A distillery empties wet spent grain from floor pits into vats. The work is now done with shovels and a loader, which is slow and leaves people standing in steam. It needs an overhead travelling crane with a motor-driven grab, worked by one person who can walk clear of the splash. With the grab taken off, the hook must also serve for maintenance lifts.

The grain goes on to animal feed, so the grab must withstand wet, acidic product and washing, and must not drip anything harmful. The crane comes with one bay of runway. The shed fixes the rail positions, and its roof frame ties the column heads. A failed supply must never drop a load or open the grab.

The maker is a steel fabricator with a machine shop. At 80 cranes a year it will not pay for dedicated press tools, and its paint line does not take the longest beams. This is a middle-priced machine.

| Item | Target or limit |
|---|---|
| Rail centres; rail top above floor | 10.5 m; 6.1 m |
| Runway; column pitch | 8 m; 6 m |
| Load at the hook | 3 t |
| Grain per grab, about 1 t/m³ | 900 kg |
| Travel along shed; across it | at least 4.2 m; 6.5 m |
| Clear height under shut, raised grab | at least 2.2 m |
| Reach below floor | at least 3 m |
| Lifting speed with 3 t | at least 7 m/min |
| Travel speed, both ways | at least 18 m/min |
| Time to shut the grab | at most 9 s |
| Mid-span sag under 3 t | at most 14 mm |
| Height above rail top | at most 1.35 m |
| Supply; total motor power | 380 V, 50 Hz; 9.5 kW |
| Mass with runway | at most 8 t |
| Proof load | 1.25 × rating at rest, 1.1 × moving |

---

**What the loads are**

The hook rating governs the crane and the grain governs the grab. I estimate the empty grab at 750 kg, so a full one hangs about 1.65 t on a 3 t hook. Hoist, trolleys, reel and hook block add about 380 kg, so the bridge sees 3.38 t × 9.81 = 33 kN.

**A beam that does not sag or twist**

The simplest bridge is the I-section that the trolley runs on. An I28a suits small wheels, but over 10.5 m it sags 33 kN × 10.5³ / (48 EI) = 53 mm, against 14 mm allowed. A deeper rolled beam can meet the sag limit. It stays weak sideways and in twist, though, and the cabinet, collectors and festoon all hang on one side.

I keep the I28a as track and weld a closed box on top of it. The box has two 5 mm sides, a 400 mm wide top and sloping plates down to the track's web, with nine diaphragms inside. It is 940 mm deep with the track. Its second moment of area is about 1.6 × 10⁹ mm⁴, so the sag falls to 2.4 mm. Laser cutting and a press brake make all of it without special tools. The long plates are sprayed after welding.

The hook comes within 1.4 m of either rail. The worst wheel then carries (28.7 from the load + 7.3 from half the girder + 2.7 from the carriage) / 2 = 19 kN. Each 270 mm wheel runs on two 6210 bearings round a fixed axle. Two such wheels, 2 m apart on a 6 m runway span, give 40 kN m. The welded 340 × 250 mm runway beam takes that at 37 MPa, against a yield of 235.

**Four falls of thin rope**

With two falls, each carries 14.7 kN. At the same safety factor that needs rope of at least 11.3 mm and a drum about 330 mm across. Four falls carry 7.35 kN each. An 8 mm rope that breaks at 44.7 kN gives a factor of six, on a 234 mm drum inside a 320 mm casing. The price is 24 m of rope for 6 m of lift, so the drum is long and I lay it along the track. At the lowest point 4.7 turns remain beyond the rope clamps.

A split bronze nut runs in the empty grooves and guides the rope. Its arm also pushes the rod of the end-of-travel switch. A driven four-wheel trolley stands nearly over the hook and takes about 86% of the load. A trailing two-wheel trolley steadies the rest of the hoist.

Three spur stages give 73/17 × 35/14 × 42/14 = 32.2:1. At 1,380 rpm the hook rises at 7.9 m/min. A 4.5 kW motor at 92% efficiency lifts 31.3 kN, against 29.4 kN needed.

**A brake that needs no wires**

A separate magnetic brake would need its own output, and on the grab its own slip rings. I choose a conical rotor instead. The field draws it 1.5 mm into the stator and frees the brake; without power a spring pushes a lined cone home. The spring gives 540 N. On a 20° cone of 105 mm mean radius, with a friction of 0.4, that holds 540 × 0.105 × 0.4 / sin 20° = 66 N m. The load puts 29.4 kN × 29.5 mm / 32.2 = 27 N m on the motor, so the brake holds 2.4 times the load.

**How the grab shuts**

A rope grab worked from the crane needs a second drum on the trolley, and its ropes must be unreeved before the hook is free. A hydraulic grab comes off easily but carries oil under pressure above feed. I put a second rope hoist in the grab's head. It uses the same reducer and motor frame, wound for 3 kW, with a shorter drum. That makes 160 reducers a year, enough for sand-cast iron cases bored in the machine shop.

The hoist pulls the lower beam 1.05 m toward the head in 7.9 s, with 20.9 kN at rated power. Four rods turn that into shell rotation. The load pin stops winding at 5 kN a fall, or 20 kN in all. With the grab standing on the heap, each rod pushes 20 / 4 / 0.893 = 5.6 kN at 0.66 m from the hinge. Two rods a shell give 2 × 5.6 × 0.66 / 1.16 = 6.4 kN at the lip.

The shells, beam, rods and head are 304 stainless weldments, mostly laser cut. Skins and bottom lips stay bare, and the rest has food-contact epoxy. Hinge and rod pins are 420 stainless in phosphor-bronze bushes, because stainless on stainless galls. Hinge bores are cut in line after welding, and shims set the end play.

The closing hoist hangs above the feed, where a plain steel rope on a bare steel drum would drip rust. So its rope, drum and sheaves are stainless as well. An 8 mm stainless rope of grade 1570 breaks at 44.7 × 1,570 / 1,960 = 35.8 kN, a fifth less than the lift's, but still 7.2 times the 5 kN at which the load pin stops. That pull squeezes the drum's wall at 5,000 / (9.5 × 11.5) = 46 MPa, against about 205 at which 304 yields. The drum's hubs stay structural steel, welded in with 309L filler and painted. Both hoists get the grab's epoxy, so that their parts stay alike. All grease above the grain must be food-grade, also in the sealed bearings there; the parts list doesn't ask for it yet.

**Travel**

Two 0.8 kW brake gear motors give 2.2 kN each at the rails, 4.4 kN together, at 20.1 m/min. At 1.5% rolling resistance the laden bridge needs 53 kN × 0.015 = 0.8 kN. The trolley's 0.4 kW motor gives 1.1 kN against 0.5 kN, also at 20.1 m/min. One pad takes both the driven axle and the bridge motor, so one set-up fixes the gears' centre distance. Washers on the trolley's tie bolts set the wheel flanges 4 mm clear of the track on each side.

**Power to a thing that rises and turns**

Conductor bars feed the bridge and a festoon feeds the trolley. A spring reel feeds the grab through eight slip rings. Six metres of lift is 5.7 turns of the reel, and its spring has twelve. A steel strop stops the grab at about a quarter turn, before the cable's loop draws tight.

The operator carries a radio handset, so one person can work the crane from clear of the splash. Phase relay, stop button and radio stop lie in series, so any one drops the main contactor and every brake closes. A padlockable switch on a column isolates the bars from the floor.

**Putting it together**

The end carriages go on the rails first. The girder is then lowered between them and bolted with eight M20 bolts at each end. The trolley plates close round the track, and the hoist hangs on three tie bolts. The grab is built standing lip to lip, then reeved and hung. To remove it, one pulls the plug, unscrews the cable cleat from its head, unbolts the strop's shackle and draws the hook pin. The shackle hangs on a lug welded to the outer face of the block's cleat bracket, so bracket and nut stay on the block and its cleat stays shut. A strop swaged into the bracket would need the bracket off and a washer in its place to hold the sheave. Forget that washer and the sheave can slide off under load; free the cable there and the reel's spring snatches it up. Lining wear is taken up by a threaded nut behind the fan cowl.

**Check against the brief**

- Rail centres, rail height, runway and column pitch: met, as given.
- Hook load: to be tested. The calculated force leaves only 6% in hand at rated power, and the hook block's weight, gear and rope losses may take it. If so, the reducer must be geared slower: at 7 m/min the same power lifts 35 kN.
- Grain: to be tested. Level with their outer rims the shells hold 0.38 m² × 1.09 m × 2 = 0.83 m³, so 900 kg needs a slight heap. If wet grain won't heap, the shells must be 0.1 m wider.
- Travel: met, 4.66 m and 7.26 m between limit switches.
- Clear height: met, 2.52 m with the grab shut. Opened, the lips hang about 0.57 m lower, so the grab must open inside the vat's rim.
- Reach below floor: met, 3.48 m.
- Lifting speed 7.9 m/min, travel 20.1 m/min, shutting 7.9 s: met at rated motor speed.
- Sag: met, 2.4 mm calculated.
- Height above rail: met, 1.2 m.
- Supply and power: met, 2 × 0.8 + 0.4 + 4.5 + 3 = 9.5 kW.
- Mass: met, 6.9 t estimated.
- Proof load: to be tested. The overload contact trips at 1.1 times the rating, so it must be bridged for the test. Moving 1.1 times the rating takes 32.3 kN, above the motor's rated 31.3 but well under its peak.
- Failed supply: to be tested. On paper the lift brake holds 2.4 times the load, and the closing hoist's equal brake has less to hold.
- Washing and drips: not met yet, and to be tested. The closing hoist above the shells has a stainless rope, drum and sheaves, a bronze guide nut, the grab's own epoxy and, once ordered, food-grade grease. But under the paint its housings are steel and iron, its screws are plated, and only lip seals and gaskets keep its grease in. Above it the lift's plain steel rope runs over bare steel hook sheaves with only grease against rust, so the washing test must look for drips from them too. First the screws must become stainless, and drip trays must go under the closing hoist and the hook block; the model has neither yet. The closing hoist's stainless rope also tires sooner over the small sheaves than a plain one. Before release a bending trial must show after how many grabs the rope has to be changed; the model has no figure for that.
- Price: not costed; a costing is still due.

Some weak spots stay open. The small sheaves are only 21 rope diameters across, which costs rope life. At the top of the lift the rope leaves its groove at about 4°. The bending trial must cover the lift's rope too, at that angle; if it wears too soon, the sheaves must grow. The last gear pair runs at an estimated 1,260 MPa on its flanks at 3 t. Case-hardened steel endures about 1,500, but shock and uneven contact must still be added for the grab's duty. No axis measures its position; switches only mark the ends. The runway's sideways stiffness relies on the shed's roof frame, and the buyer has yet to confirm that it takes the crane's side forces.

design.py (build123d, millimetres) builds the pieces and their assembly, and ends with product, the parts list, where each made piece names the folder of its shop programs. Its other words: bodies: what moves as one, the first standing still; joins: how the copies of a body hold; joints: a tree, each at 0 in the pose drawn; stops: copies that meet at the end of a range; loops: pins that close a linkage; couples: gears, screws, belts and cables; springs: their two ends; cables: drawn only; order: each copy with the way it comes from, and how far; show: about six seconds of the product at work; stands: false if it is held, hung or bolted down; mounted: what a wall, door or bench holds; digs: goes into the ground; carries: the load of its use; yearly: how many are made in a year; spec: the ratings, loads, sizes and flows of such a product; drives: what moves each axis; tools: tool points with their payload. Part 1 of 6:

FILE: design.py
"""Single-girder overhead crane, 3 t x 10.5 m, with a motor-closed clamshell grab."""
import functools
import math

from build123d import *


X, Y, Z = Vector(1, 0, 0), Vector(0, 1, 0), Vector(0, 0, 1)

# Fits, on the diameter
PRESS, SEAT, SLIP, RUN = 0.04, 0.012, 0.04, 0.1  # hub on its shaft, bearing journal m5, pushed in by hand, in a bush
HOUSING = 0.02  # bore N7 that grips a bearing's outer ring
BUSH_PRESS, PIN_PLAY = 0.09, 0.2  # the grab's bushes close in by their press, and leave half of that play
FIT_UP, SEAM = 0.3, 0.15  # left for welding: round a hub, along an edge

# Runway
SPAN, RIGHT_RAIL, RAIL_TOP, RAIL_H = 10500, 4200, 6100, 107
LEFT_RAIL = RIGHT_RAIL - SPAN
RUNWAY_FROM, RUNWAY_L, RUNWAY_H, RUNWAY_W, RUNWAY_WEB, RUNWAY_T = -3000, 8000, 340, 250, 8, 12  # length
RUNWAY_TOP = RAIL_TOP - RAIL_H
RAIL_SETBACK, STOP_W, STOP_H = 150, 120, 420
BRIDGE_RANGE = (-1550, 3550)
COLUMN_Y, COLUMN_OUT, COLUMN_H, FOOT_T = (-2000, 4000), 400, 420, 25  # one bay
COLUMN_L = 6000  # the shed's columns are cut off above the runway, and the roof frame that ties their heads is left out
CORBEL_L, CORBEL_W, CORBEL_TIP, CORBEL_SLOPE, CORBEL_T = 540, 220, 120, 20, 12
STATION_Z, STATION_T, MAINS_X, HOLDER_X = 1400, 10, -50, 70  # mains switch and handset on a left column
MAINS_BOX, MAINS_SCREWS = (120, 180, 100), [(0, -75), (0, 75)]
HANDSET, HOLDER_FLOOR, HOLDER_WALL, HOLDER_SCREWS = (56, 190, 40), -70, 5, [(-18, -88), (18, -88)]
CONDUCTOR_X = [LEFT_RAIL + 210 + 70 * k for k in range(4)]  # three phases and earth
CONDUCTOR_Z, CONDUCTOR_HANGS = RUNWAY_TOP - RUNWAY_H + RUNWAY_T, (400, 2800, 5200, 7600)
COLLECTOR_X, COLLECTOR_Z, COLLECTOR_BAR, COLLECTOR_BOLTS = LEFT_RAIL + 520, CONDUCTOR_Z - 180, 25, (24, 50)
COLLECTOR_STUB = 300  # the arm hangs behind the festoon wire, 145 clear of the reel's cable stay
VANE_L, VANE_LEAD, VANE_T, VANE_UP = 300, 220, 4, 90  # a travel switch meets its vane 220 before the buffers do

# End carriages
WHEELBASE, WHEEL_D, WHEEL_HALF = 2000, 270, 53
CAR_L, CAR_HALF, CAR_H, CAR_DROP, CAR_T, CAR_R = 2440, 90, 380, 85, 6, 8
AXLE_Z = RAIL_TOP + WHEEL_D / 2
CAR_TOP = AXLE_Z - CAR_DROP + CAR_H
AXLE_D, PAD_T, KEEPER_T, KEEPER_EDGE, CAP_T = 50, 12, 8, 17, 15
KEEPER_BOLTS = [(40, -35), (40, 35)]
BRIDGE_GEAR = (4, 17, 66)  # module, pinion, ring
RING_W, RING_BORE, RING_PCD, RING_SCREWS = 26, 170, 212, 6
JOINT_BOLTS = [(y, -20 + 85 * k) for y in (-230, 230) for k in range(4)]  # along the carriage and above its axles
GEARMOTOR_PCD, GEARMOTOR_SPIGOT, GEARMOTOR_FLANGE = 160, 80, 10
SWITCH_SCREWS, SWITCH_W, SWITCH_Y, SWITCH_DROP = [(-15, 0), (15, 0)], 40, (-35, 83), 30  # travel limit switches

# Girder
TRACK_Z, TRACK_H, TRACK_HALF, TRACK_WEB, TRACK_EDGE, TRACK_TAPER = 6360, 280, 61, 8.5, 9, 1 / 6  # I28a to GB/T 706
GIRDER_X, END_T = (RIGHT_RAIL + LEFT_RAIL) / 2, 15
GIRDER_HALF = SPAN / 2 - CAR_HALF - PAD_T - END_T
GIRDER_TOP, WEB_Z, WEB_Y, GIRDER_T, GIRDER_R = 7300, 6745, 200, 5, 8
LEVEL_HALF, TAPER, TAPER_STEP = 4200, 15, 16
SLOPE, SLOPE_W = 50, 315
SLOPE_Z = WEB_Z - (WEB_Y - TRACK_WEB / 2) * math.tan(math.radians(SLOPE))
END_TOP = GIRDER_TOP - TAPER_STEP - (GIRDER_HALF - LEVEL_HALF) * math.tan(math.radians(TAPER))
DIAPHRAGMS = 9
WIRE_Y, WIRE_Z, WIRE_D, LOOP_Z = 450, 6675, 8, 5810
HANGER_X = [1310, 2175, 2815, 3050, 3310] + [3420 + 80 * k for k in range(7)]
HANGER_DROP, HANGER_STACK = 95, 62
TRUNK_X, TRUNK_L, TRUNK_Z = -5500, 3800, 6800

# Trolley
TROLLEY_RANGE = (-4900, 2800)
DRIVE_X, IDLER_X, ROLLER_Z, PINION_DROP = 47, -290, 6432, 45
TROLLEY_GEAR = (3, 17, 48)  # module, pinion, wheel
ROLLER_DX = math.sqrt((TROLLEY_GEAR[0] * sum(TROLLEY_GEAR[1:]) / 2) ** 2 - PINION_DROP ** 2)
TREAD_Y, ROLLER_FLANGE_Y, ROLLER_BACK_Y, ROLLER_BEARINGS = 28, 65, 90, (31, 74)  # the flanges clear the track by 4
PLATE_Y, PLATE_T, PLATE_LOBE = 95, 12, (ROLLER_DX + 14, -5, 76)
GAUGE_WASHER_T = 4  # washers on the tie bolts set the gauge to the track as rolled
PLATE_RIM_W, PLATE_RIM_T, PLATE_RIM_ARC, PLATE_RIM_R = 25, 4, 170, 71
IDLER_RIB, IDLER_RIB_DROP = (140, 45, 10), 105
TIE_X, TIE_RISE = (IDLER_X, DRIVE_X - 60, DRIVE_X + 60), 190
TOW_FROM, TOW_X, TOW_Z, TOW_T = 150, 520, 6470, 10
TROLLEY_SWITCH = (DRIVE_X, 6453)
BUFFER_L, TRACK_BUFFER = 80, (73, 6440)

# Hoists. Their z runs from the reducer's joint face toward the motor, y is up, and the rope leaves at -x.
LIFT_X, LIFT_Z, LIFT_L, LIFT_TURNS, LIFT_ANCHOR = -365, 6075, 550, 34, 470
CLOSER_X, CLOSER_Z, CLOSER_L, CLOSER_TURNS, CLOSER_ANCHOR = 195, 3650, 350, 8, 280
LIFT_RANGE, GRAB_RANGE, FALLS = (-600, 5400), (0, 1050), 4  # 6 m of lift; at the top the hanging block draws the rope 4 degrees off its groove
CASING_R, CASING_T, WINDOW = 160, 6, (158, 252)
GEAR_FLANGE_T, MOTOR_FLANGE_T, MOTOR_SPIGOT = 25, 20, 240
HANGER_Y, HANGER_T, HANGER_TOP = 60, 12, 260
ANCHOR, ANCHOR_T, SOCKET_T, SOCKET_L = (-225, 95), 10, 20, 110
SOCKET_PLAY, SOCKET_LEANS = 1.5, (4, 17)  # a side, so that each socket swings into line with its rope
TAIL_X, TAIL_L, TAIL_CLIP = -13, 110, 30  # the dead end of the rope comes back out of its socket, and carries a clip
LOAD_PIN_D, LOAD_PIN_L, LOAD_PIN_HEAD = 20, 72, 35
ROD_R, LIMIT_ANGLE, GUIDE_ANGLE, GUIDE_ROD_D, ROD_OVER = 176, 168, 245, 12, 16
# A limit contact snaps open after 1.5 of the rod's travel; the hoist runs down in 0.5 more, which is 10 at the block and shuts the grab's lips.
LIMIT_PUSH, LIMIT_TRAVEL, PLUNGER_D, PLUNGER_Z = 2, 8, 20, (12, 48)
ROPE_D, ROPE_PITCH, ROPE_R, ROPE_START = 8, 9.5, 118, 52  # 6 x 36 with steel core, grade 1960: breaks at 44.7 kN, six times a fall's load; the closer's is stainless, grade 1570: 35.8 kN
DRUM_D, DRUM_BORE, DRUM_FROM, HUB_D, HUB_T = 234, 205, 28, 207, 28
GROOVE_R, GROOVE_DEPTH = 4.25, 3  # DIN 15061
GUIDE_R, GUIDE_SCREW_R, GUIDE_T, GUIDE_BUSH_D, GUIDE_BUSH_L = 142, 132, 10, 18, 20
GUIDE_NUT_Z, GUIDE_NUT_BORE, GUIDE_NUT_GAP = (ROPE_PITCH, 3 * ROPE_PITCH), 230.6, 40  # on the empty grooves, from where the rope leaves
GUIDE_THREAD_DEPTH, GUIDE_THREAD_ROOT = 2, 2  # 60 degree flanks, with 0.45 of play each way
HOOP_T, HOOP_MOUTH = 20, (182, 235)
CLAMP_Z, CLAMP_ANGLES, CLAMP_STEP = 39, (190, 215, 240), 3
HUB_SCREW_ANGLE, HUB_SCREW_R = 168, 50  # beside the clamps; its thread starts at that radius
STAGES, SHIFT = ((1.5, 17, 73), (2.5, 14, 35), (3, 14, 42)), 0.3  # module, pinion, wheel; pinions shifted out, wheels in
RATIO = math.prod(wheel / pinion for _, pinion, wheel in STAGES)
PINION_Z = ((-142, -122), (-118, -83), (-57, -3))
WHEEL_Z = ((-140, -124), (-116, -84), (-56, -4))  # the flanks bear 1260 MPa at 3 t, and 950 under the full grab
CASE_DEPTH, CASE_L, COVER_SEAT, COVER_END, CASE_FLANGE = 60, 80, -144, -170, 12
CASE_R, CASE_PCD, CASE_LUGS, VENT_Z = 147, 300, 8, -28
PLUG_ANGLES = (270, 315)  # drain and level
COVER_BOSS_R, COVER_THREAD = 90, 17  # blind, so that the gear room is shut with or without a control box
DRAFT = 1.5
FRAME_L, FRAME_FLANGE, MOTOR_D, FIN_R, FINS, FIN_DRAFT = 150, 14, 288, 131, 16, 1
STATOR_D, CORE_Z, AIR_GAP = 200, (42, 126), 0.7
ROTOR_CONE = (104, 136)  # 6030 mm2 seen along the axis: 0.8 T in the gap pull 770 N, against the spring's 580
BOSS_END, FRONT_BEARING_Z, THRUST_Z, REAR_BEARING_Z, SHIELD_BOSS, SEAL_W = -53, -44, -22, 146, (137, 170), 7
BRAKE_HUB, BRAKE_HUB_D, BRAKE_NUT_L, BRAKE_NUT_PCD, BRAKE_THREAD = (176, 212), 64, 15, 46, (24, 1.5)
SHIELD_END, BRAKE_END, COWL_FROM, MOTOR_L, COWL_T = 166, 236, 224, 305, 1.5
CONE_Z, CONE_D, CONE_ANGLE, LINING_T, LINING_Z = 196, 222, 20, 5, (198, 228)
MOTOR_PCD, TIE_PCD, AIR_PCD, COWL_SCREW_Z = 264, 240, 250, 230
COWL_HOLES = ((32, 6), (58, 12), (84, 16))  # radius and count of each ring of air holes
BRAKE_SPRING = dict(wire=6, outer=54, active_coils=4, free_length=70, fitted_length=CORE_Z[0] - THRUST_Z - 12)  # 540 N hold 66 N m, 2.4 times the load
BRAKE_STROKE = 1.5  # the field draws the rotor so far into the stator
TERMINAL_Z, TERMINAL_SCREWS, LEAD_Z = (24, 148), [(-20, 95), (20, 95)], 34
BOX_HALF, BOX_R, BOX_L, BOX_BACK, BOX_POST, SHEET_T = 146, 80, 120, 5, 109, 1.5
BOX_GLANDS, BOX_RAILS = [(z, y) for z in (38, 84) for y in (22, -22)], (-52, 52)
RETURN_SHEAVE = (-85, 130, 5855)
FAST_D = 19  # ends of motor shaft and input pinion, and the shaft between them
KEYS = {  # DIN 6885: shaft, width, height, length, middle
    "output": (55, 16, 10, 63, 64), "second": (28, 8, 7, 28, -97), "first": (25, 8, 7, 16, -129), "input": (FAST_D, 6, 6, 25, -32),
    "through": (FAST_D, 6, 6, 25, 6), "motor": (FAST_D, 6, 6, 25, -78), "brake": (28, 8, 7, 22, 193), "reel": (28, 8, 7, 40, -90)}
THROUGH_FROM, THROUGH_SHORT, SLEEVE_Z = -12, 105, (-50, 24)

# Sheaves and hook block
BLOCK_Z, BLOCK_YAW, BLOCK_SHEAVE_X = 4385, 15, 74
HOOK_PITCH_R, SMALL_PITCH_R, SHEAVE_RIM, SHEAVE_BORE, SHEAVE_W, SHEAVE_FLARE = 118, 85, 15, 68, 38, 22.5  # the small sheaves are 21 rope diameters
PIN_D, CHEEK_T, FORK = 40, 10, SHEAVE_W + 2 * FIT_UP
CROSSHEAD_HALF, CROSSHEAD_D, CROSSHEAD_SEAT, SHANK_D = 35, 90, 34, 35
DISH_R, DISH_H, DISH_T, DISH_NOTCH = 148, 39, 2, (100, 138, 15)  # the rope may lean 7 degrees in the notches
HOOK_PIN_Z, HOOK_BOWL, HOOK_BAR = 4150, 50, 22
CLEAT_RISE, CLEAT_SCREWS, CLEAT_H, CLEAT_SEAT = 125, [(-22, 0), (22, 0)], 50, 35
STROP_D, STROP_EYES = 6, [(0, -48), (-70, 42)]  # at the cleat bracket's lug, and in the head plate
SHACKLE_HALF, SHACKLE_BAR, SHACKLE_L, SHACKLE_OUT = 17, 9, 24, 20  # its bolt lies 20 off the bracket's face

# Cable reel
REEL_X, REEL_Z, REEL_D, REEL_CAN_D, REEL_CAN_H = -1050, 6075, 400, 372, 90
SPOOL, SPOOL_T, REEL_CORE_D, REEL_HUB_D = (-62, 78), 6, 324, 70
REEL_BRACKET_Y, REEL_PLATE_T, CAN_PCD, CAN_SCREWS = -175, 10, 388, 6
REEL_BOSS_W = 90
CASSETTE_PCD, SLIP_PCD, REEL_LEAD = 290, 104, (0, -110)
ARM_X, ARM_BOLTS, ARM_BOLT_DROP = (-1160, -130), (-325, -170), 28
REEL_CABLE_D, HANDLE_AT, HANDLE_D, HANDLE_L = 14, (40, -160), 14, 130
STAY_Y, STAY_T, GROMMET_D = 335, 8, 30  # the feed cable passes behind the handle

# Grab. Shell outlines run outward from the lips and upward from the hinge.
GRAB_YAW, HINGE_Z, SHELL_HALF = 4, 3080, 550
SKIN_Z, SKIN_FROM, SKIN_FLAT, SKIN_R, SKIN_ANGLE, SKIN_TAIL, SKIN_T = -1150, 40, 300, 900, 58, 36, 4
SIDE_T, SIDE_TOP, ARM_T, STRIP_T, LIP_T, LIP_GAP, LIP_BEVEL, LIP_LAND = 5, -380, 10, 6, 12, 0.5, 45, 4
LUG, LUG_R, LUG_X, BOSS_R = (1040, -590), 62, 462, 150
CRANK_Z, CRANK_ANGLE, CRANK_R, CRANK = -345, 18, 20, 56
BRACE, BRACE_W, RIM_W, RIM_T, RIM_LAP = (465, -425), 60, 80, 12, 32
SHELL_GUIDE_Z, SHELL_GUIDE_FROM = -710, 100
HINGE_D, HINGE_BUSH_D, HINGE_HUB_D, HINGE_HUB_L, HINGE_HUB_X, THRUST_T = 50, 60, 120, 50, 536, 3.5
SLEEVE_X, SLEEVE_D, CROSS_BOLT_X = (340, 474), 80, 463
SHIM_T = 2  # at each face of the hinge; picked from 0 to 4 to suit the weldments, and to leave 0.5 of end play
BEAM_HALF, BEAM_Y, BEAM_Z, BEAM_T, BEAM_R, BEAM_TOP_T, BEAM_END_T, BEAM_RIB_X = 438, 200, (-82, 90), 6, 10, 8, 12, 350
LOWER_AXLE_Z, LOWER_SHEAVE_X, SKIRT_Y, GUARD_BARS = 3295, 85, 140, [(-38, 108), (38, 108)]
HEAD_Y, HEAD_Z, HEAD_HALF, HEAD_T, HEAD_TOP, HEAD_WEB_Y, HEAD_TIE_X = 290, 3975, 198, 12, 4020, 72.3, 90
HEAD_SHAFT_D, ROD_PIN_D, EYE_BUSH_D, EYE_HUB_D, EYE_L, EYE_TANG, ROD_CAP_L, ROD_D, ROD_WALL = 36, 30, 38, 60, 76, 85, 20, 65, 4
EYE_LOW_X, EYE_HIGH_X = SHELL_HALF - 1 - EYE_L / 2, HEAD_HALF + HEAD_T + 1 + EYE_L / 2
ROD_REACH = math.hypot(LUG[0] - HEAD_Y, HEAD_Z - HINGE_Z - LUG[1])
ROD_RISE = ROD_REACH - 2 * (EYE_TANG + ROD_CAP_L)
ROD_SPLAY = math.degrees(math.atan2(EYE_LOW_X - EYE_HIGH_X, ROD_RISE))
ROD_L = math.hypot(EYE_LOW_X - EYE_HIGH_X, ROD_RISE)
STRAP_DROP, STRAP_HALF, DOUBLER_T, LIFT_LUG_X, WASHER_T = 205, 55, 5, 25, 5

# Bridge cabinet
CABINET_AT, CABINET_W, CABINET_H, CABINET_D, CABINET_R, CABINET_BAR_T = (2750, 7030), 600, 480, 200, 3, 20
CABINET_BOLTS = [(x, y) for x in (-230, 230) for y in (-210, 210)]
CABINET_POSTS = [(x, y) for x in (-278, 278) for y in (-218, 218)]
CABINET_RAILS, CABINET_GLANDS = (140, 0, -130), [(44, 80 * k) for k in range(-2, 3)]
CABINET_EARTH, BOX_EARTH, EARTH_L = [(-240, -130), (-240, -60)], [(0, -120), (40, -120)], 16  # studs on the back and in the cover
RAIL_L, SHORT_RAIL_L = 380, 220
BOARD_AT, BOARD_SIZE, BOARD_RISE, STOP_BUTTON_AT = (243, 0), (80, 100), 12, (240, 140)
BOARD_HOLES, BOARD_TERMINAL = [(x, y) for x in (-34, 34) for y in (-44, 44)], 28
ISOLATOR_AT, ISOLATOR_SHAFT, AERIAL_AT = (-135, CABINET_RAILS[0]), 6, (150, 230)


# ---------------------------------------------------------------- helpers
def sin(a): return math.sin(math.radians(a))
def cos(a): return math.cos(math.radians(a))
def tan(a): return math.tan(math.radians(a))
def polar(r, a): return (r * cos(a), r * sin(a))
def pitch_circle(d, count, first=0): return [polar(d / 2, first + 360 * k / count) for k in range(count)]
def centres(module, pinion, wheel): return module * (pinion + wheel) / 2
def tip_d(module, teeth, shift=0): return module * (teeth + 2 + 2 * shift)
def width(span): return span[1] - span[0]
def backlash(module): return 0.05 * module
def cone_d(z): return CONE_D - 2 * (z - CONE_Z) * tan(CONE_ANGLE)


def at(origin, z=Z, x=None):
    """The place whose origin, z and x are given."""
    return Location(Plane(origin=origin, x_dir=x, z_dir=z))


def steps(start, *runs):
    """Corners (diameter, z) of a row of cylinders, each given as (diameter, z where it ends)."""
    ends = [start] + [z for _, z in runs]
    return [(d, z) for k, (d, _) in enumerate(runs) for z in ends[k:k + 2]]


def half_section(outside, inside=None, lead=0.5):
    """Sketch of a round piece from its outer and inner corners (diameter, z), with a lead-in chamfer on each square edge."""
    inside = inside or [(0, outside[0][1]), (0, outside[-1][1])]
    corners = [Vector(d / 2, z) for d, z in outside + inside[::-1]]
    corners = [p for p, q in zip(corners, corners[1:] + corners[:1]) if (p - q).length > 1e-6]
    points = []
    for a, p, b in zip(corners[-1:] + corners, corners, corners[1:] + corners[:1]):
        u, v = (p - a).normalized(), (b - p).normalized()
        square = u.cross(v).Z > 0.98 and p.X > 0 and min((p - a).length, (b - p).length) > 2.2 * lead > 0
        points += [p - u * lead, p + v * lead] if square else [p]
    with BuildSketch(Plane.XZ) as sketch:
        Polygon(*[(p.X, p.Y) for p in points], align=None)
    return sketch.sketch


def led_bore(d, z0, z1, lead=0.5):
    """Sketch of a bore with a lead-in at both mouths."""
    return half_section([(d + 2 * lead, z0), (d, z0 + lead), (d, z1 - lead), (d + 2 * lead, z1)], lead=0)


def outline(*lobes):
    """Sketch of a plate, anticlockwise: straight edges through corners (x, y) and round lobes (x, y, radius)."""
    lobes = [(Vector(*p[:2]), p[2] if len(p) > 2 else 0) for p in lobes]
    pairs = list(zip(lobes, lobes[1:] + lobes[:1]))
    normals = [math.degrees(math.atan2((b - a).Y, (b - a).X) - math.acos((r - s) / (b - a).length)) for (a, r), (b, s) in pairs]
    with BuildSketch() as sketch:
        with BuildLine():
            for ((a, r), (b, s)), now, then in zip(pairs, normals, normals[1:] + normals[:1]):
                Line(a + polar(r, now), b + polar(s, now))
                if s:
                    CenterArc(b, s, now, (then - now) % 360)
        make_face()
    return sketch.sketch


def k_factor(radius, t): return 0.38 if radius <= t else 0.43 if radius <= 3 * t else 0.5
def allowance(angle, radius, t): return math.radians(abs(angle)) * (radius + k_factor(radius, t) * t)


def bend_run(t, radius, start, *legs_and_angles):
    """Bends (y in the blank, angle, inner radius) and the blank's far edge, from straight legs and the angles between them."""
    y, bends = start, []
    for leg, angle in zip(legs_and_angles[::2], legs_and_angles[1::2]):
        bends.append((y + leg, angle, radius))
        y += leg + allowance(angle, radius, t)
    return bends, y + legs_and_angles[-1]


def folded(blank, t, bends):
    """Sheet metal: the blank, folded along lines parallel to x. Its first leg stays flat."""
    def strip(y0, y1):
        return (blank & Face.make_rect(3e4, y1 - y0).moved(Pos(0, (y0 + y1) / 2))).faces()
    with BuildPart() as part:
        place, edge = Location(), -1e4
        for y, angle, radius in bends + [(1e4, 0, 0)]:
            for leg in strip(edge, y):
                extrude(leg.moved(place), t, dir=Plane(place).z_dir)
            if angle:
                edge, centre = y + allowance(angle, radius, t), t + radius if angle > 0 else -radius
                for zone in strip(y, edge):
                    box = zone.bounding_box()
                    cut = Face.make_rect(box.size.X, t, Plane((box.center().X, y, t / 2), X, -Y))
                    revolve(cut.moved(place), Axis((0, y, centre), X * math.copysign(1, angle)).located(place), abs(angle))
                place = place * Pos(0, y, centre) * Rot(angle, 0, 0) * Pos(0, -edge, -centre)
    return part.part


def gear_outline(module, teeth, shift, z, bore=0):
    """Sketch at height z of a spur gear as a 20 degree hob leaves it; the first gap lies on +x."""
    pitch, tip = module * teeth / 2, 0.2 * module
    root, top = (shift - 1.25) * module, tip_d(module, teeth, shift) / 2
    def half(v): return math.pi * module / 4 + backlash(module) / 2 + (v - shift * module) * tan(20)
    def rolled(u, v, lean):
        x = -v * tan(lean)
        return polar(math.hypot(x, pitch + v), math.degrees(math.atan2(x, pitch + v) - (x - u) / pitch))
    low = root + tip * (1 - sin(20))
    high = sin(20) * (math.sqrt(top ** 2 - (pitch * cos(20)) ** 2) - pitch * sin(20))
    fillet_points = [rolled(half(low) + tip * (sin(a) - cos(20)), root + tip * (1 - cos(a)), a) for a in (0, 25, 45, 58, 66)]
    low = max(low, -0.8 * pitch * sin(20) ** 2)
    flank_points = fillet_points[-1:] + [rolled(half(v), v, 70) for v in (low + (high - low) * k / 4 for k in range(1, 5))]
    with BuildLine() as tooth:
        for side in (1, -1):
            Spline(*[(x, side * y) for x, y in fillet_points])
            Spline(*[(x, side * y) for x, y in flank_points])
        (x0, y0), (x1, y1) = fillet_points[0], flank_points[-1]
        Line((x0, y0), (x0, -y0))
        ThreePointArc((x1, y1), polar(top, 180 / teeth), Vector(x1, -y1).rotate(Axis.Z, 360 / teeth))
    rim = Wire([edge.rotate(Axis.Z, 360 * k / teeth) for k in range(teeth) for edge in tooth.edges()])
    with BuildSketch(Plane.XY.offset(z)) as sketch:
        add(Face(rim, [Wire.make_circle(bore / 2)] if bore else []))
    return sketch.sketch


def key_floor(key): return key[0] / 2 - {6: 3.5, 8: 4, 16: 6}[key[1]]
def key_roof(key): return key_floor(key) + key[2] + 0.3


def key_seat(key):
    """Sketch of a parallel key on the floor of its seat, on the +x side of the shaft."""
    with BuildSketch(Plane((key_floor(key), 0, key[4]), Z, X)) as sketch:
        SlotOverall(key[3], key[1])
    return sketch.sketch


def keyway(key):
    """Sketch of the keyway in a hub."""
    with BuildSketch() as sketch:
        Rectangle(key_roof(key), key[1], align=(Align.MIN, Align.CENTER))
    return sketch.sketch


def spun_wall(corners, radius, t):
    """Sketch of a spun wall outside a mandrel, which runs from the clamped face through corners (r, z)."""
    with BuildSketch(Plane.XZ) as sketch:
        with BuildLine() as mandrel:
            FilletPolyline(*corners, radius=radius)
            for edge in mandrel.edges():
                a, m, b = (edge @ s + (edge % s).cross(Z) * math.copysign(t, sum(edge @ 1 - edge @ 0)) for s in (0, 0.5, 1))
                Line(a, b) if edge.geom_type == GeomType.LINE else ThreePointArc(a, m, b)
                for s, outer in ((0, a), (1, b)):
                    if min((edge @ s - Vector(end)).length for end in (corners[0], corners[-1])) < 1e-6:
                        Line(edge @ s, outer)
        make_face()
    return sketch.sketch


CIRCLIPS = {20: (19, 1.2), 25: (23.9, 1.2), 28: (26.6, 1.5), 30: (28.6, 1.5), 40: (37.5, 1.75)}  # DIN 471: groove, thickness
UP = (Align.CENTER, Align.CENTER, Align.MIN)
CORNER = (Align.MIN, Align.MIN)
FOOT = (Align.CENTER, Align.MIN)


def clip_groove(d, z):
    """The run of a circlip's groove that begins at z."""
    return (CIRCLIPS[d][0], z + CIRCLIPS[d][1] + 0.1)


def clip_start(d, z):
    """Where the groove begins for a circlip that bears up against z."""
    return z - CIRCLIPS[d][1] - 0.1


def spot_holes(points, d):
    """Sketch of round holes."""
    with BuildSketch() as sketch:
        with Locations(*points):
            Circle(d / 2)
    return sketch.sketch


def spot_on(origin, normal, d):
    """Sketch of one round hole or boss, square to normal."""
    with BuildSketch(Plane(origin, z_dir=normal)) as sketch:
        Circle(d / 2)
    return sketch.sketch


# Places in a hoist's reducer
SECOND_SHAFT = polar(centres(*STAGES[2]), 270)
_a1, _a2, _a3 = (centres(*stage) for stage in STAGES)
FIRST_SHAFT = polar(_a1, 270 + math.degrees(math.acos((_a1 ** 2 + _a3 ** 2 - _a2 ** 2) / (2 * _a1 * _a3))))
CASE_HOLES = pitch_circle(CASE_PCD, CASE_LUGS, 22.5)
CASE_DOWELS = CASE_HOLES[::4]
CASE_SCREWS = [p for p in CASE_HOLES if p not in CASE_DOWELS]
OIL_WAYS = [polar(110, angle) for angle in (90, 220)]  # air and fluid grease pass between case and cover
JACKING_HOLES = pitch_circle(2 * CASING_R - 12, 4, 45)  # M6, to press the case off its dowels
BOX_SCREWS = pitch_circle(2 * COVER_BOSS_R, 4)
BOX_POSTS = [(x * BOX_POST, y * BOX_POST) for x in (-1, 1) for y in (-1, 1)]
MOTOR_SCREWS = [polar(MOTOR_PCD / 2, a) for a in (11.25, 78.75, 123.75, 236.25, 281.25, 348.75)]
MOTOR_TIES = pitch_circle(TIE_PCD, 4, 45)
AIR_HOLES = pitch_circle(AIR_PCD, 4, 11.25) + pitch_circle(AIR_PCD, 4, -11.25)
GEARMOTOR_SCREWS = pitch_circle(GEARMOTOR_PCD, 4, 45)
LIMIT_ROD, GUIDE_ROD = polar(ROD_R, LIMIT_ANGLE), polar(ROD_R, GUIDE_ANGLE)
HOOP_SCREWS, GUIDE_SCREWS = ([polar(GUIDE_SCREW_R, a) for a in angles] for angles in ((30, 100, -100, -30), (167, -167)))
BRAKE_NUT_SCREWS = pitch_circle(BRAKE_NUT_PCD, 4, 45)


# ---------------------------------------------------------------- standard parts
HEXAGONS = {8: (13, 5.3, 6.8), 10: (16, 6.4, 8.4), 12: (18, 7.5, 10.8), 16: (24, 10, 14.8), 20: (30, 12.5, 18), 24: (36, 15, 21.5)}  # flats, head, nut


def hexagon(flats):
    with BuildSketch() as sketch:
        RegularPolygon(flats / 2, 6, major_radius=False)
    return sketch.sketch


def make_hex_bolt(d, length):
    flats, head, _ = HEXAGONS[d]
    with BuildPart() as part:
        extrude(hexagon(flats), head)
        revolve(half_section(steps(0, (flats * 1.16, head)), lead=0.07 * flats), Axis.Z, mode=Mode.INTERSECT)
        revolve(half_section([(d - 1.2, -length), (d, 0.6 - length), (d, 0)], lead=0), Axis.Z)
    return part.part


def make_nut(d, locking=False):
    flats, _, height = HEXAGONS[d]
    with BuildPart() as part:
        extrude(hexagon(flats), height)
        revolve(half_section(steps(0, (flats * 1.16, height)), lead=0.07 * flats), Axis.Z, mode=Mode.INTERSECT)
        if locking:
            revolve(half_section([(0.94 * flats, height), (0.8 * flats, height + 0.3 * d)], lead=0), Axis.Z)
        Hole(d / 2)
    return part.part


def make_cap_screw(d, length):
    head = {5: 8.5, 6: 10, 8: 13, 10: 16}[d]
    with BuildPart() as part:
        revolve(half_section(steps(-length, (d, 0), (head, d)), lead=0.4), Axis.Z)
        extrude(hexagon(0.78 * d).moved(Pos(0, 0, d)), -0.55 * d, mode=Mode.SUBTRACT)
    return part.part


def make_sunk_screw(d, length):
    with BuildPart() as part:
        revolve(half_section([(d, -length), (d, -0.62 * d), (2.24 * d, 0)]), Axis.Z)
        extrude(hexagon(0.6 * d), -0.4 * d, mode=Mode.SUBTRACT)
    return part.part


def make_set_screw(d, length):
    with BuildPart() as part:
        revolve(half_section(steps(-length, (d, 0)), lead=0.12 * d), Axis.Z)
        extrude(hexagon(0.5 * d), -0.5 * d, mode=Mode.SUBTRACT)
    return part.part


def make_pan_screw(d, length):
    head, height = {3: (5.6, 2.4), 4: (8, 3.1), 5: (9.5, 3.7)}[d]
    with BuildPart() as part:
        revolve(half_section(steps(-length, (d, 0), (head, 0.45 * height)) + [(0.58 * head, height)], lead=0), Axis.Z)
        with Locations((0, 0, height)):
            for turn in (0, 90):
                Box(0.5 * head, 0.2 * d, height, rotation=(0, 0, turn), mode=Mode.SUBTRACT)
    return part.part


def make_ring(bore, d, length, lead=0):
    """Washers, spacers, seals, collars and tubes; a bar if it has no bore."""
    with BuildPart() as part:
        revolve(half_section(steps(0, (d, length)), steps(0, (bore, length)), lead), Axis.Z)
    return part.part


def make_bearing(bore, d, width, outer_width=None):
    """Inner and outer ring."""
    split, outer_width = bore + 0.32 * (d - bore), outer_width or width
    ends = ((width - outer_width) / 2, (width + outer_width) / 2)
    with BuildPart() as outer:
        revolve(half_section(steps(ends[0], (d, ends[1])), steps(ends[0], (split + 0.4, ends[1])), 0.3), Axis.Z)
    return make_ring(bore, split, width, 0.3), outer.part


def make_circlip(d):
    groove, t = CIRCLIPS[d]
    with BuildPart() as part:
        with BuildSketch():
            Circle(0.55 * d + 1.5)
            Circle(groove / 2, mode=Mode.SUBTRACT)
            Rectangle(d, 3, align=(Align.MIN, Align.CENTER), mode=Mode.SUBTRACT)
        extrude(amount=t)
    return part.part


COLLAR_L = 12
ROD_COLLAR, SHAFT_COLLAR = (GUIDE_ROD_D, 22, COLLAR_L), (FAST_D + RUN, 32, 14)  # DIN 705 A: bore, outside, width


def make_set_collar(bore, d, length):
    with BuildPart() as part:
        add(make_ring(bore, d, length, 0.5))
        extrude(spot_on((0, 0, length / 2), X, 6), d, mode=Mode.SUBTRACT)
    return part.part


def make_key(key):
    with BuildPart() as part:
        extrude(key_seat((*key[:4], 0)), key[2])
    return part.part


def make_gland():
    with BuildPart() as part:
        revolve(half_section(steps(-15, (25, 0), (28, 22)) + [(22, 30)], lead=0), Axis.Z)
        extrude(hexagon(30), 6)
        Hole(9.25)
    return part.part


def make_gland_nut():
    with BuildPart() as part:
        extrude(hexagon(30), 5)
        Hole(12.5)
    return part.part


def make_grommet():
    """Lines the hole in the reel's flange"""
    with BuildPart() as part:
        revolve(half_section(steps(-SPOOL_T, (GROMMET_D + 0.6, 0), (GROMMET_D + 8, 3)), steps(-SPOOL_T, (REEL_CABLE_D + 2, 3))), Axis.Z)
    return part.part


def make_trunk_grommet():
    """Plugs an end of the trunk, and holds its two cables"""
    w, h, wall, r = TRUNK_SECTION.values()
    with BuildPart() as part:
        for inset, length in ((0, 3), (wall - 0.2, -12)):
            with BuildSketch():
                RectangleRounded(w - 2 * inset, h - 2 * inset, r - inset)
                add(spot_holes([(0, -TRUNK_PITCH), (0, TRUNK_PITCH)], 16.5), mode=Mode.SUBTRACT)
            extrude(amount=length)
    return part.part


def make_earth_stud():
    """M6 weld stud with its ring lugs and nut"""
    with BuildPart() as part:
        revolve(half_section(steps(0, (14, 2), (12, 5), (6, EARTH_L)), lead=0), Axis.Z)
        extrude(hexagon(10).moved(Pos(0, 0, 5)), 5)
    return part.part


def make_buffer():
    """Rubber buffer on a steel disc with an M12 stud"""
    with BuildPart() as part:
        revolve(half_section(steps(-14, (12, 0), (80, 20)) + [(68, BUFFER_L)], lead=0), Axis.Z)
        fillet(part.edges().sort_by(Axis.Z)[-1], 12)
    return part.part


def make_flat(length, width, t):
    """A plain rectangle of plate or flat bar, centred on x, from y = 0."""
    with BuildPart() as part:
        with BuildSketch():
            Rectangle(length, width, align=FOOT)
        extrude(amount=t)
    return part.part


def angle_section(w, h, wall):
    return outline((0, 0), (w, 0), (w, wall), (wall, wall), (wall, h), (0, h))


def box_section(w, h, wall, r):
    with BuildSketch() as sketch:
        RectangleRounded(w, h, r)
        RectangleRounded(w - 2 * wall, h - 2 * wall, r - wall, mode=Mode.SUBTRACT)
    return sketch.sketch


def mirrored(*half):
    """Sketch that is symmetric about y, from its right half, bottom to top."""
    return outline(*half, *[(-p[0], *p[1:]) for p in half[::-1]])


# ---------------------------------------------------------------- runway
STOP_SECTION = dict(w=STOP_W, h=STOP_W, wall=8, r=16)
BRACKET_SECTION, BRACKET_L = dict(w=50, h=50, wall=5), 470
STATION_SCREWS = [(x0 + x, y) for x0, screws in ((MAINS_X, MAINS_SCREWS), (HOLDER_X, HOLDER_SCREWS)) for x, y in screws]


def make_runway_flange():
    return make_flat(RUNWAY_W, RUNWAY_L, RUNWAY_T)


def make_runway_web():
    return make_flat(RUNWAY_H - 2 * RUNWAY_T, RUNWAY_L, RUNWAY_WEB)


def make_column_flange():
    return make_flat(RUNWAY_W, COLUMN_L, RUNWAY_T)


def make_column_web():
    return make_flat(COLUMN_H - 2 * RUNWAY_T, COLUMN_L, RUNWAY_WEB)


def make_column_foot():
    """Takes four M24 anchors in the floor"""
    with BuildPart() as part:
        with BuildSketch():
            RectangleRounded(COLUMN_H + 170, 320, 10)
            with GridLocations(COLUMN_H + 80, 200, 2, 2):
                Circle(15, mode=Mode.SUBTRACT)
        extrude(amount=FOOT_T)
    return part.part


def make_corbel_flange():
    return make_flat(CORBEL_W, CORBEL_L, CORBEL_T)


def make_runway_tie():
    """Ties the beam's top flange back to the column, so that beam and columns sway as one portal frame"""
    return make_flat(CORBEL_W, COLUMN_OUT - RUNWAY_W / 2, RUNWAY_T)


def make_runway_stiffener():
    """Stands between the beam's flanges over a corbel; its corners clear the seams"""
    h = RUNWAY_H - 2 * RUNWAY_T - SEAM
    with BuildPart() as part:
        extrude(outline((15, 0), (105, 0), (105, h), (15, h), (0, h - 15), (0, 15)), RUNWAY_T)
    return part.part


def make_station_plate():
    """Carries the mains switch and the handset's holder"""
    with BuildPart() as part:
        with BuildSketch():
            RectangleRounded(230, 220, 10)
            add(spot_holes(STATION_SCREWS, 5), mode=Mode.SUBTRACT)
        extrude(amount=STATION_T)
    return part.part


def make_rotary_handle():
    """Dial and grip of a switch, with a hole for a padlock"""
    with BuildPart() as part:
        Cylinder(32, 10, align=UP)
        Box(14, 60, 32, align=UP)
        extrude(spot_on((0, 18, 21), X, 8), 7, both=True, mode=Mode.SUBTRACT)
    return part.part


def make_mains_switch():
    """Cuts and locks off the conductor bars from the floor, and is the emergency switch there"""
    with BuildPart() as part:
        Box(*MAINS_BOX, align=UP)
        fillet(part.edges().filter_by(Axis.Z), 10)
        with Locations((0, 0, MAINS_BOX[2])):
            add(make_rotary_handle())
            with Locations(*MAINS_SCREWS):
                CounterBoreHole(2.75, 6, MAINS_BOX[2] - HOLDER_WALL)
    return part.part


def make_handset():
    """Radio transmitter with two buttons for each axis, a start button and a mushroom stop"""
    w, length, depth = HANDSET
    with BuildPart() as part:
        add(make_flat(*HANDSET))
        fillet(part.edges().filter_by(Axis.Y), 8)
        with Locations((0, 100, depth)), GridLocations(24, 21, 2, 4):
            Cylinder(8, 3, align=UP)
        for x, r, h in ((-14, 5, 3), (8, 12, 16)):
            with Locations((x, length - 24, depth)):
                Cylinder(r, h, align=UP)
    return part.part


def make_handset_holder():
    """A cup for the handset, with a tab below for two screws"""
    w, _, depth = HANDSET
    with BuildPart() as part:
        with Locations((0, HOLDER_FLOOR - HOLDER_WALL)):
            add(make_flat(w + 1 + 2 * HOLDER_WALL, 55, depth + 1 + 2 * HOLDER_WALL))
        with Locations((0, HOLDER_FLOOR - 30)):
            add(make_flat(w, 30, HOLDER_WALL))
        with Locations((0, HOLDER_FLOOR, HOLDER_WALL)):
            add(make_flat(w + 1, 55, depth + 1), mode=Mode.SUBTRACT)
        extrude(spot_holes(HOLDER_SCREWS, 5.5), HOLDER_WALL, mode=Mode.SUBTRACT)
    return part.part


CORBEL_DEPTH = CORBEL_TIP + (CORBEL_L - 30) * tan(CORBEL_SLOPE)


def make_corbel_web():
    with BuildPart() as part:
        extrude(outline((0, -CORBEL_DEPTH), (CORBEL_L - 30, -CORBEL_TIP), (CORBEL_L - 30, 0), (0, 0)), CORBEL_T)
    return part.part


def make_rail():
    """24 kg/m light rail"""
    with BuildPart() as part:
        extrude(mirrored((46, 0), (46, 8), (5.5, 18), (5.5, 74), (25.5, 82), (17.5, RAIL_H - 8, 8)), RUNWAY_L - 2 * RAIL_SETBACK)
    return part.part


def make_runway_stop():
    with BuildPart() as part:
        extrude(box_section(**STOP_SECTION), STOP_H)
    return part.part


def make_bridge_vane():
    with BuildPart() as part:
        extrude(box_section(**STOP_SECTION), VANE_L / 2, both=True)
    return part.part


VANE_BENDS, VANE_BLANK = bend_run(VANE_T, 5, 0, 45, 90 - SLOPE, 48)


def blank_trolley_vane():
    return mirrored((VANE_L / 2, 0), (VANE_L / 2, VANE_BLANK))


def make_trolley_vane():
    return folded(blank_trolley_vane(), VANE_T, VANE_BENDS)


def make_conductor_bracket():
    with BuildPart() as part:
        extrude(angle_section(**BRACKET_SECTION), BRACKET_L)
        for x in CONDUCTOR_X:
            extrude(spot_on((25, 0, x - LEFT_RAIL - RUNWAY_WEB / 2), Y, 9), BRACKET_SECTION["wall"], mode=Mode.SUBTRACT)
    return part.part


def make_conductor():
    """Shrouded conductor bar with its hanger clips"""
    with BuildPart() as part:
        extrude(mirrored((5, -50), (5, -60), (10, -60), (10, -32)), RUNWAY_L)
        with Locations(*[(0, -20, z + 25) for z in CONDUCTOR_HANGS]):
            Box(32, 40, 40)
        for z in CONDUCTOR_HANGS:
            extrude(spot_on((0, 0, z + 25), -Y, 8), 20, mode=Mode.SUBTRACT)
    return part.part


def make_collector():
    """Sprung current collector with a set screw for the square bar"""
    shoe = CONDUCTOR_Z - 50 - COLLECTOR_Z
    with BuildPart() as part:
        Box(50, 50, 36)
        extrude(outline((10, 20), (25, 8), (130, shoe - 34), (112, shoe - 24)), 8, both=True)
        with Locations((120, shoe - 16)):
            Box(100, 32, 7)
        Box(COLLECTOR_BAR, COLLECTOR_BAR, 36, mode=Mode.SUBTRACT)
        extrude(spot_on((0, 0, 0), -Y, 8), COLLECTOR_BAR, mode=Mode.SUBTRACT)
    return part.part


# ---------------------------------------------------------------- end carriages
_flange, _web = CAR_HALF - CAR_R - CAR_T, CAR_H - 2 * (CAR_R + CAR_T)
CAR_BENDS, CAR_BLANK = bend_run(CAR_T, CAR_R, 0, _flange, 90, _web, 90, _flange)


def blank_carriage_half(inner):
    """Half of the box, pressed to a channel; the wheel openings run through the lower bend."""
    axle = CAR_BENDS[0][0] + allowance(90, CAR_R, CAR_T) + CAR_DROP - CAR_R - CAR_T
    wheels = (-WHEELBASE / 2, WHEELBASE / 2)
    with BuildSketch() as sketch:
        Rectangle(CAR_L, CAR_BLANK, align=FOOT)
        with Locations(*[(x, 0) for x in wheels]):
            RectangleRounded(304, 2 * (axle - 62), 5, mode=Mode.SUBTRACT)
        add(spot_holes([(x, axle) for x in wheels], AXLE_D + 2), mode=Mode.SUBTRACT)
        add(spot_holes([(x, axle + h) for x, h in JOINT_BOLTS], 22 if inner else 54), mode=Mode.SUBTRACT)  # bolts or spanner holes
        if inner:
            add(spot_holes([(x, axle + centres(*BRIDGE_GEAR)) for x in wheels], GEARMOTOR_SPIGOT + 4), mode=Mode.SUBTRACT)
        else:
            add(spot_holes([(x, axle - SWITCH_DROP) for x, _ in SWITCH_SCREWS], 5), mode=Mode.SUBTRACT)
    return sketch.sketch


def make_carriage_inner_half():
    return folded(blank_carriage_half(True), CAR_T, CAR_BENDS)


def make_carriage_outer_half():
    return folded(blank_carriage_half(False), CAR_T, CAR_BENDS)


def make_carriage_cap():
    with BuildPart() as part:
        with BuildSketch():
            RectangleRounded(2 * CAR_HALF, CAR_H, CAR_R + CAR_T)
            Circle(6, mode=Mode.SUBTRACT)
        extrude(amount=CAP_T)
    return part.part


def make_joint_pad():
    with BuildPart() as part:
        with BuildSketch():
            with Locations((0, CAR_H / 2 - CAR_DROP)):
                RectangleRounded(560, 340, 10)
            add(spot_holes(JOINT_BOLTS, 22), mode=Mode.SUBTRACT)
        extrude(amount=PAD_T)
    return part.part


def make_axle_pad():
    with BuildPart() as part:
        with BuildSketch():
            with Locations((5, 0)):
                RectangleRounded(120, 140, 10)
            Circle(AXLE_D / 2, mode=Mode.SUBTRACT)
            add(spot_holes(KEEPER_BOLTS, 8), mode=Mode.SUBTRACT)
        extrude(amount=PAD_T)
    return part.part


def make_drive_pad():
    """Takes both the gear motor and the driven axle, so that one set-up gives the gears their centre distance"""
    reach = centres(*BRIDGE_GEAR)
    with BuildPart() as part:
        with BuildSketch():
            add(outline((60, -60, 20), (60, 60, 20), (-reach - 35, 60, 20), (-reach - 35, -60, 20)))
            add(spot_holes([(-reach, 0)], AXLE_D), mode=Mode.SUBTRACT)
            Circle(GEARMOTOR_SPIGOT / 2, mode=Mode.SUBTRACT)
            add(spot_holes(GEARMOTOR_SCREWS, 8), mode=Mode.SUBTRACT)
        extrude(amount=PAD_T)
    return part.part


def make_bridge_wheel():
    """Double-flanged wheel with two 6210 seats and a spigot for the gear ring"""
    w = WHEEL_HALF
    with BuildPart() as part:
        revolve(half_section([(294, -w), (294, -35), (WHEEL_D, -35), (WHEEL_D, 35), (294, 35), (294, w), (RING_BORE - SLIP, w), (RING_BORE - SLIP, w + 6)],
                             steps(-w, (90 - HOUSING, 20 - w), (80, w - 20), (90 - HOUSING, w + 6)), 1), Axis.Z)
        with Locations(*[(*p, w) for p in pitch_circle(RING_PCD, RING_SCREWS)]):
            Hole(5, 18)
    return part.part


def make_gear_ring():
    module, _, teeth = BRIDGE_GEAR
    with BuildPart() as part:
        extrude(gear_outline(module, teeth, 0, 0), RING_W)
        revolve(led_bore(RING_BORE, 0, RING_W), Axis.Z, mode=Mode.SUBTRACT)
        with Locations(*[(*p, RING_W) for p in pitch_circle(RING_PCD, RING_SCREWS)]):
            CounterSinkHole(5.5, 11.2, counter_sink_angle=90)
    return part.part


AXLE_HALF = CAR_HALF + PAD_T


def make_bridge_axle():
    with BuildPart() as part:
        revolve(half_section(steps(-AXLE_HALF - 18, (AXLE_D - SLIP / 2, AXLE_HALF)), lead=1), Axis.Z)
        with Locations((KEEPER_EDGE, 0, -AXLE_HALF - KEEPER_T / 2)):
            Box(20, AXLE_D, KEEPER_T + 0.6, align=(Align.MIN, Align.CENTER, Align.CENTER), mode=Mode.SUBTRACT)
    return part.part


AXLE_SPACER = (AXLE_D + 0.3, 60.3, CAR_HALF - CAR_T - WHEEL_HALF - FIT_UP)
BEARING_SPACER = (*AXLE_SPACER[:2], 2 * (WHEEL_HALF - 20))


def make_bearing_spacer():
    return make_ring(*BEARING_SPACER)


def make_axle_spacer():
    return make_ring(*AXLE_SPACER)


def make_keeper_plate():
    with BuildPart() as part:
        with BuildSketch():
            with Locations((KEEPER_EDGE, 0)):
                RectangleRounded(42, 110, 4, align=(Align.MIN, Align.CENTER))
            add(spot_holes(KEEPER_BOLTS, 9), mode=Mode.SUBTRACT)
        extrude(amount=KEEPER_T)
    return part.part


BRIDGE_KEY, TROLLEY_KEY = (25, 8, 7, 22, -35), (20, 6, 6, 18, -29)
BRIDGE_PINION_Z = (WHEEL_HALF + 1 - AXLE_HALF, WHEEL_HALF + 1 + RING_W - AXLE_HALF)
TROLLEY_PINION_Z = (ROLLER_FLANGE_Y + 2 - PLATE_Y - PLATE_T, ROLLER_BACK_Y - PLATE_Y - PLATE_T)  # the flanges meet the track before it does


def travel_pinion(gear, key, span):
    module, teeth, _ = gear
    with BuildPart() as part:
        extrude(gear_outline(module, teeth, 0, span[0]), width(span))
        revolve(led_bore(key[0], *span), Axis.Z, mode=Mode.SUBTRACT)
        extrude(keyway(key), span[0], mode=Mode.SUBTRACT)
    return part.part


def make_bridge_pinion():
    return travel_pinion(BRIDGE_GEAR, BRIDGE_KEY, BRIDGE_PINION_Z)


def make_trolley_pinion():
    return travel_pinion(TROLLEY_GEAR, TROLLEY_KEY, TROLLEY_PINION_Z)


def make_gearmotor(length):
    """Flange, gear housing, finned conical-rotor motor, terminal box and fan cowl."""
    cowl = length - 70
    with BuildPart() as part:
        revolve(half_section(steps(-5, (GEARMOTOR_SPIGOT - 0.4, 0), (180, GEARMOTOR_FLANGE), (136, 70), (144, 82), (118, cowl), (144, length)), lead=0), Axis.Z)
        fillet(part.edges().sort_by(Axis.Z)[-1], 16)
        with Locations((0, 0, 82)), PolarLocations(62, 18):
            Box(16, 5, cowl - 82, align=UP)
        with Locations((-82, 0, 150)):
            Box(50, 70, 80)
        with Locations((0, 0, length)), PolarLocations(36, 10):
            Box(26, 9, 8, mode=Mode.SUBTRACT)
        extrude(spot_on((0, 0, -5), Z, 32.1), 55, mode=Mode.SUBTRACT)
        extrude(spot_holes(GEARMOTOR_SCREWS, 9), GEARMOTOR_FLANGE, mode=Mode.SUBTRACT)
    return part.part


def make_gearmotor_shaft(key, span):
    with BuildPart() as part:
        revolve(half_section(steps(span[0], (key[0] + PRESS, span[1]), (32, 50))), Axis.Z)
        extrude(key_seat(key), key[2])
    return part.part


def make_travel_switch():
    """Inductive switch in the EN 50041 housing; it looks along +y, at a vane 10 away"""
    with BuildPart() as part:
        with Locations((0, sum(SWITCH_Y) / 2)):
            Box(SWITCH_W, width(SWITCH_Y), SWITCH_W, align=UP)
        with Locations(*[(*p, SWITCH_W) for p in SWITCH_SCREWS]):
            CounterBoreHole(2.65, 4.5, SWITCH_W - 5)
    return part.part


# ---------------------------------------------------------------- girder
_corner = GIRDER_R + GIRDER_T
GIRDER_BENDS, GIRDER_BLANK = bend_run(GIRDER_T, GIRDER_R, 0, GIRDER_TOP - WEB_Z - _corner, 90, WEB_Y - _corner)
COLLECTOR_SECTION, COLLECTOR_ARM_L = dict(w=70, h=70, wall=6), 1480
COLLECTOR_BAR_L, COLLECTOR_Y = 420, WEB_Y + COLLECTOR_STUB - COLLECTOR_BAR / 2
TRUNK_SECTION, TRUNK_PITCH = dict(w=40, h=60, wall=2, r=4), 14


def flange_top(y): return TRACK_EDGE + (TRACK_HALF - y) * TRACK_TAPER


def make_track():
    web, root = TRACK_WEB / 2, flange_top(TRACK_WEB / 2)
    with BuildPart() as part:
        extrude(mirrored((TRACK_HALF, 0), (TRACK_HALF, TRACK_EDGE), (web, root), (web, TRACK_H - root),
                         (TRACK_HALF, TRACK_H - TRACK_EDGE), (TRACK_HALF, TRACK_H)), GIRDER_HALF, both=True)
        fillet([e for e in part.edges().filter_by(Axis.Z) if abs(e.center().X) < TRACK_WEB], 10.5)
        fillet([e for e in part.edges().filter_by(Axis.Z) if abs(e.center().X) > TRACK_HALF - 1 and 1 < e.center().Y < TRACK_H - 1], 5.3)
    return part.part


def blank_girder_side():
    """A web and half of the top: the channel is pressed in two halves"""
    return mirrored((GIRDER_HALF, 0), (GIRDER_HALF, END_TOP - WEB_Z), (LEVEL_HALF, GIRDER_TOP - TAPER_STEP - WEB_Z), (LEVEL_HALF, GIRDER_BLANK))


def make_girder_side():
    return folded(blank_girder_side(), GIRDER_T, GIRDER_BENDS)


def make_girder_slope():
    return make_flat(2 * GIRDER_HALF, SLOPE_W, GIRDER_T)


def make_girder_lid():
    return make_flat(2 * WEB_Y, math.floor((GIRDER_HALF - LEVEL_HALF - GIRDER_T * sin(TAPER)) / cos(TAPER)), GIRDER_T)


def make_diaphragm():
    """Stands on the track inside the girder"""
    side, top = WEB_Y - GIRDER_T, GIRDER_TOP - GIRDER_T - TRACK_Z - TRACK_H
    knee = WEB_Z - GIRDER_T * tan(SLOPE) - TRACK_Z - TRACK_H
    with BuildPart() as part:
        with BuildSketch():
            add(mirrored((side - knee / tan(SLOPE), 0), (side, knee), (side, top - 10), (side - 10, top)))
            with Locations((0, 360)):
                SlotOverall(380, 220, rotation=90, mode=Mode.SUBTRACT)
        extrude(amount=GIRDER_T)
    return part.part

def make_girder_end_plate():
    """Closes the girder and takes eight M20 bolts; y = 0 is the height of the axles"""
    with BuildPart() as part:
        with BuildSketch():
            add(mirrored((280, -65), (280, 500), (WEB_Y + 10, 580), (WEB_Y + 10, round(END_TOP - AXLE_Z) + 15)))
            add(spot_holes(JOINT_BOLTS, 22), mode=Mode.SUBTRACT)
            add(spot_holes([(0, 600)], 20), mode=Mode.SUBTRACT)  # vent
        extrude(amount=END_T)
    return part.part


def make_shoulder_plate():
    """The shoulder that rests on the end carriage"""
    return make_flat(2 * WEB_Y + 40, 180, END_T)


def make_shoulder_rib():
    with BuildPart() as part:
        extrude(outline((15, 0), (170, 0), (170, 60), (30, 440), (0, 440), (0, 15)), 10)
    return part.part


def make_track_stop():
    with BuildPart() as part:
        with BuildSketch():
            foot = [(y, TRACK_Z + flange_top(y) - TRACK_BUFFER[1]) for y in (16, 54)]
            add(outline((TRACK_WEB / 2, -48), *foot, (TRACK_BUFFER[0], 0, 48), (TRACK_WEB / 2, 48)))
            add(spot_holes([(TRACK_BUFFER[0], 0)], 12), mode=Mode.SUBTRACT)
        extrude(amount=CAP_T)
    return part.part


def make_wire_bracket():
    with BuildPart() as part:
        with BuildSketch():
            add(outline((0, 0, 25), (-235, 45), (-235, -45)))
            Circle(6.5, mode=Mode.SUBTRACT)
        extrude(amount=20)
    return part.part


def make_festoon_wire():
    """Galvanised wire with a swaged M12 stud at each end."""
    end = GIRDER_HALF + 40
    with BuildPart() as part:
        revolve(half_section(steps(-end, (12, 56 - end), (WIRE_D, end - 56), (12, end))), Axis.Z)
    return part.part


def make_festoon_hanger():
    """A grooved pulley between two cheeks, with a saddle for the cable; the wire runs along x."""
    with BuildPart() as part:
        cheek = outline((0, 22, 18), (-9, -45), (-29, -HANGER_DROP - 22), (29, -HANGER_DROP - 22), (9, -45))
        for z in (-14, 11):
            extrude(cheek.moved(Pos(0, 0, z)), 3)
        with Locations((0, WIRE_D / 2 + 17)):
            Cylinder(23, 22)
        with Locations((0, -WIRE_D / 2 - 5.6), (0, -HANGER_DROP - 16)):
            Cylinder(5, 22)
        Box(50, WIRE_D + 0.2, WIRE_D + 1, mode=Mode.SUBTRACT)
    return part.part


def make_collector_arm():
    with BuildPart() as part:
        extrude(angle_section(**COLLECTOR_SECTION), COLLECTOR_ARM_L)
        for x in COLLECTOR_BOLTS:
            extrude(spot_on((x, 0, COLLECTOR_BAR), Y, 9), COLLECTOR_SECTION["wall"], mode=Mode.SUBTRACT)
    return part.part


def make_collector_stub():
    with BuildPart() as part:
        extrude(box_section(**STOP_SECTION), COLLECTOR_STUB)
    return part.part
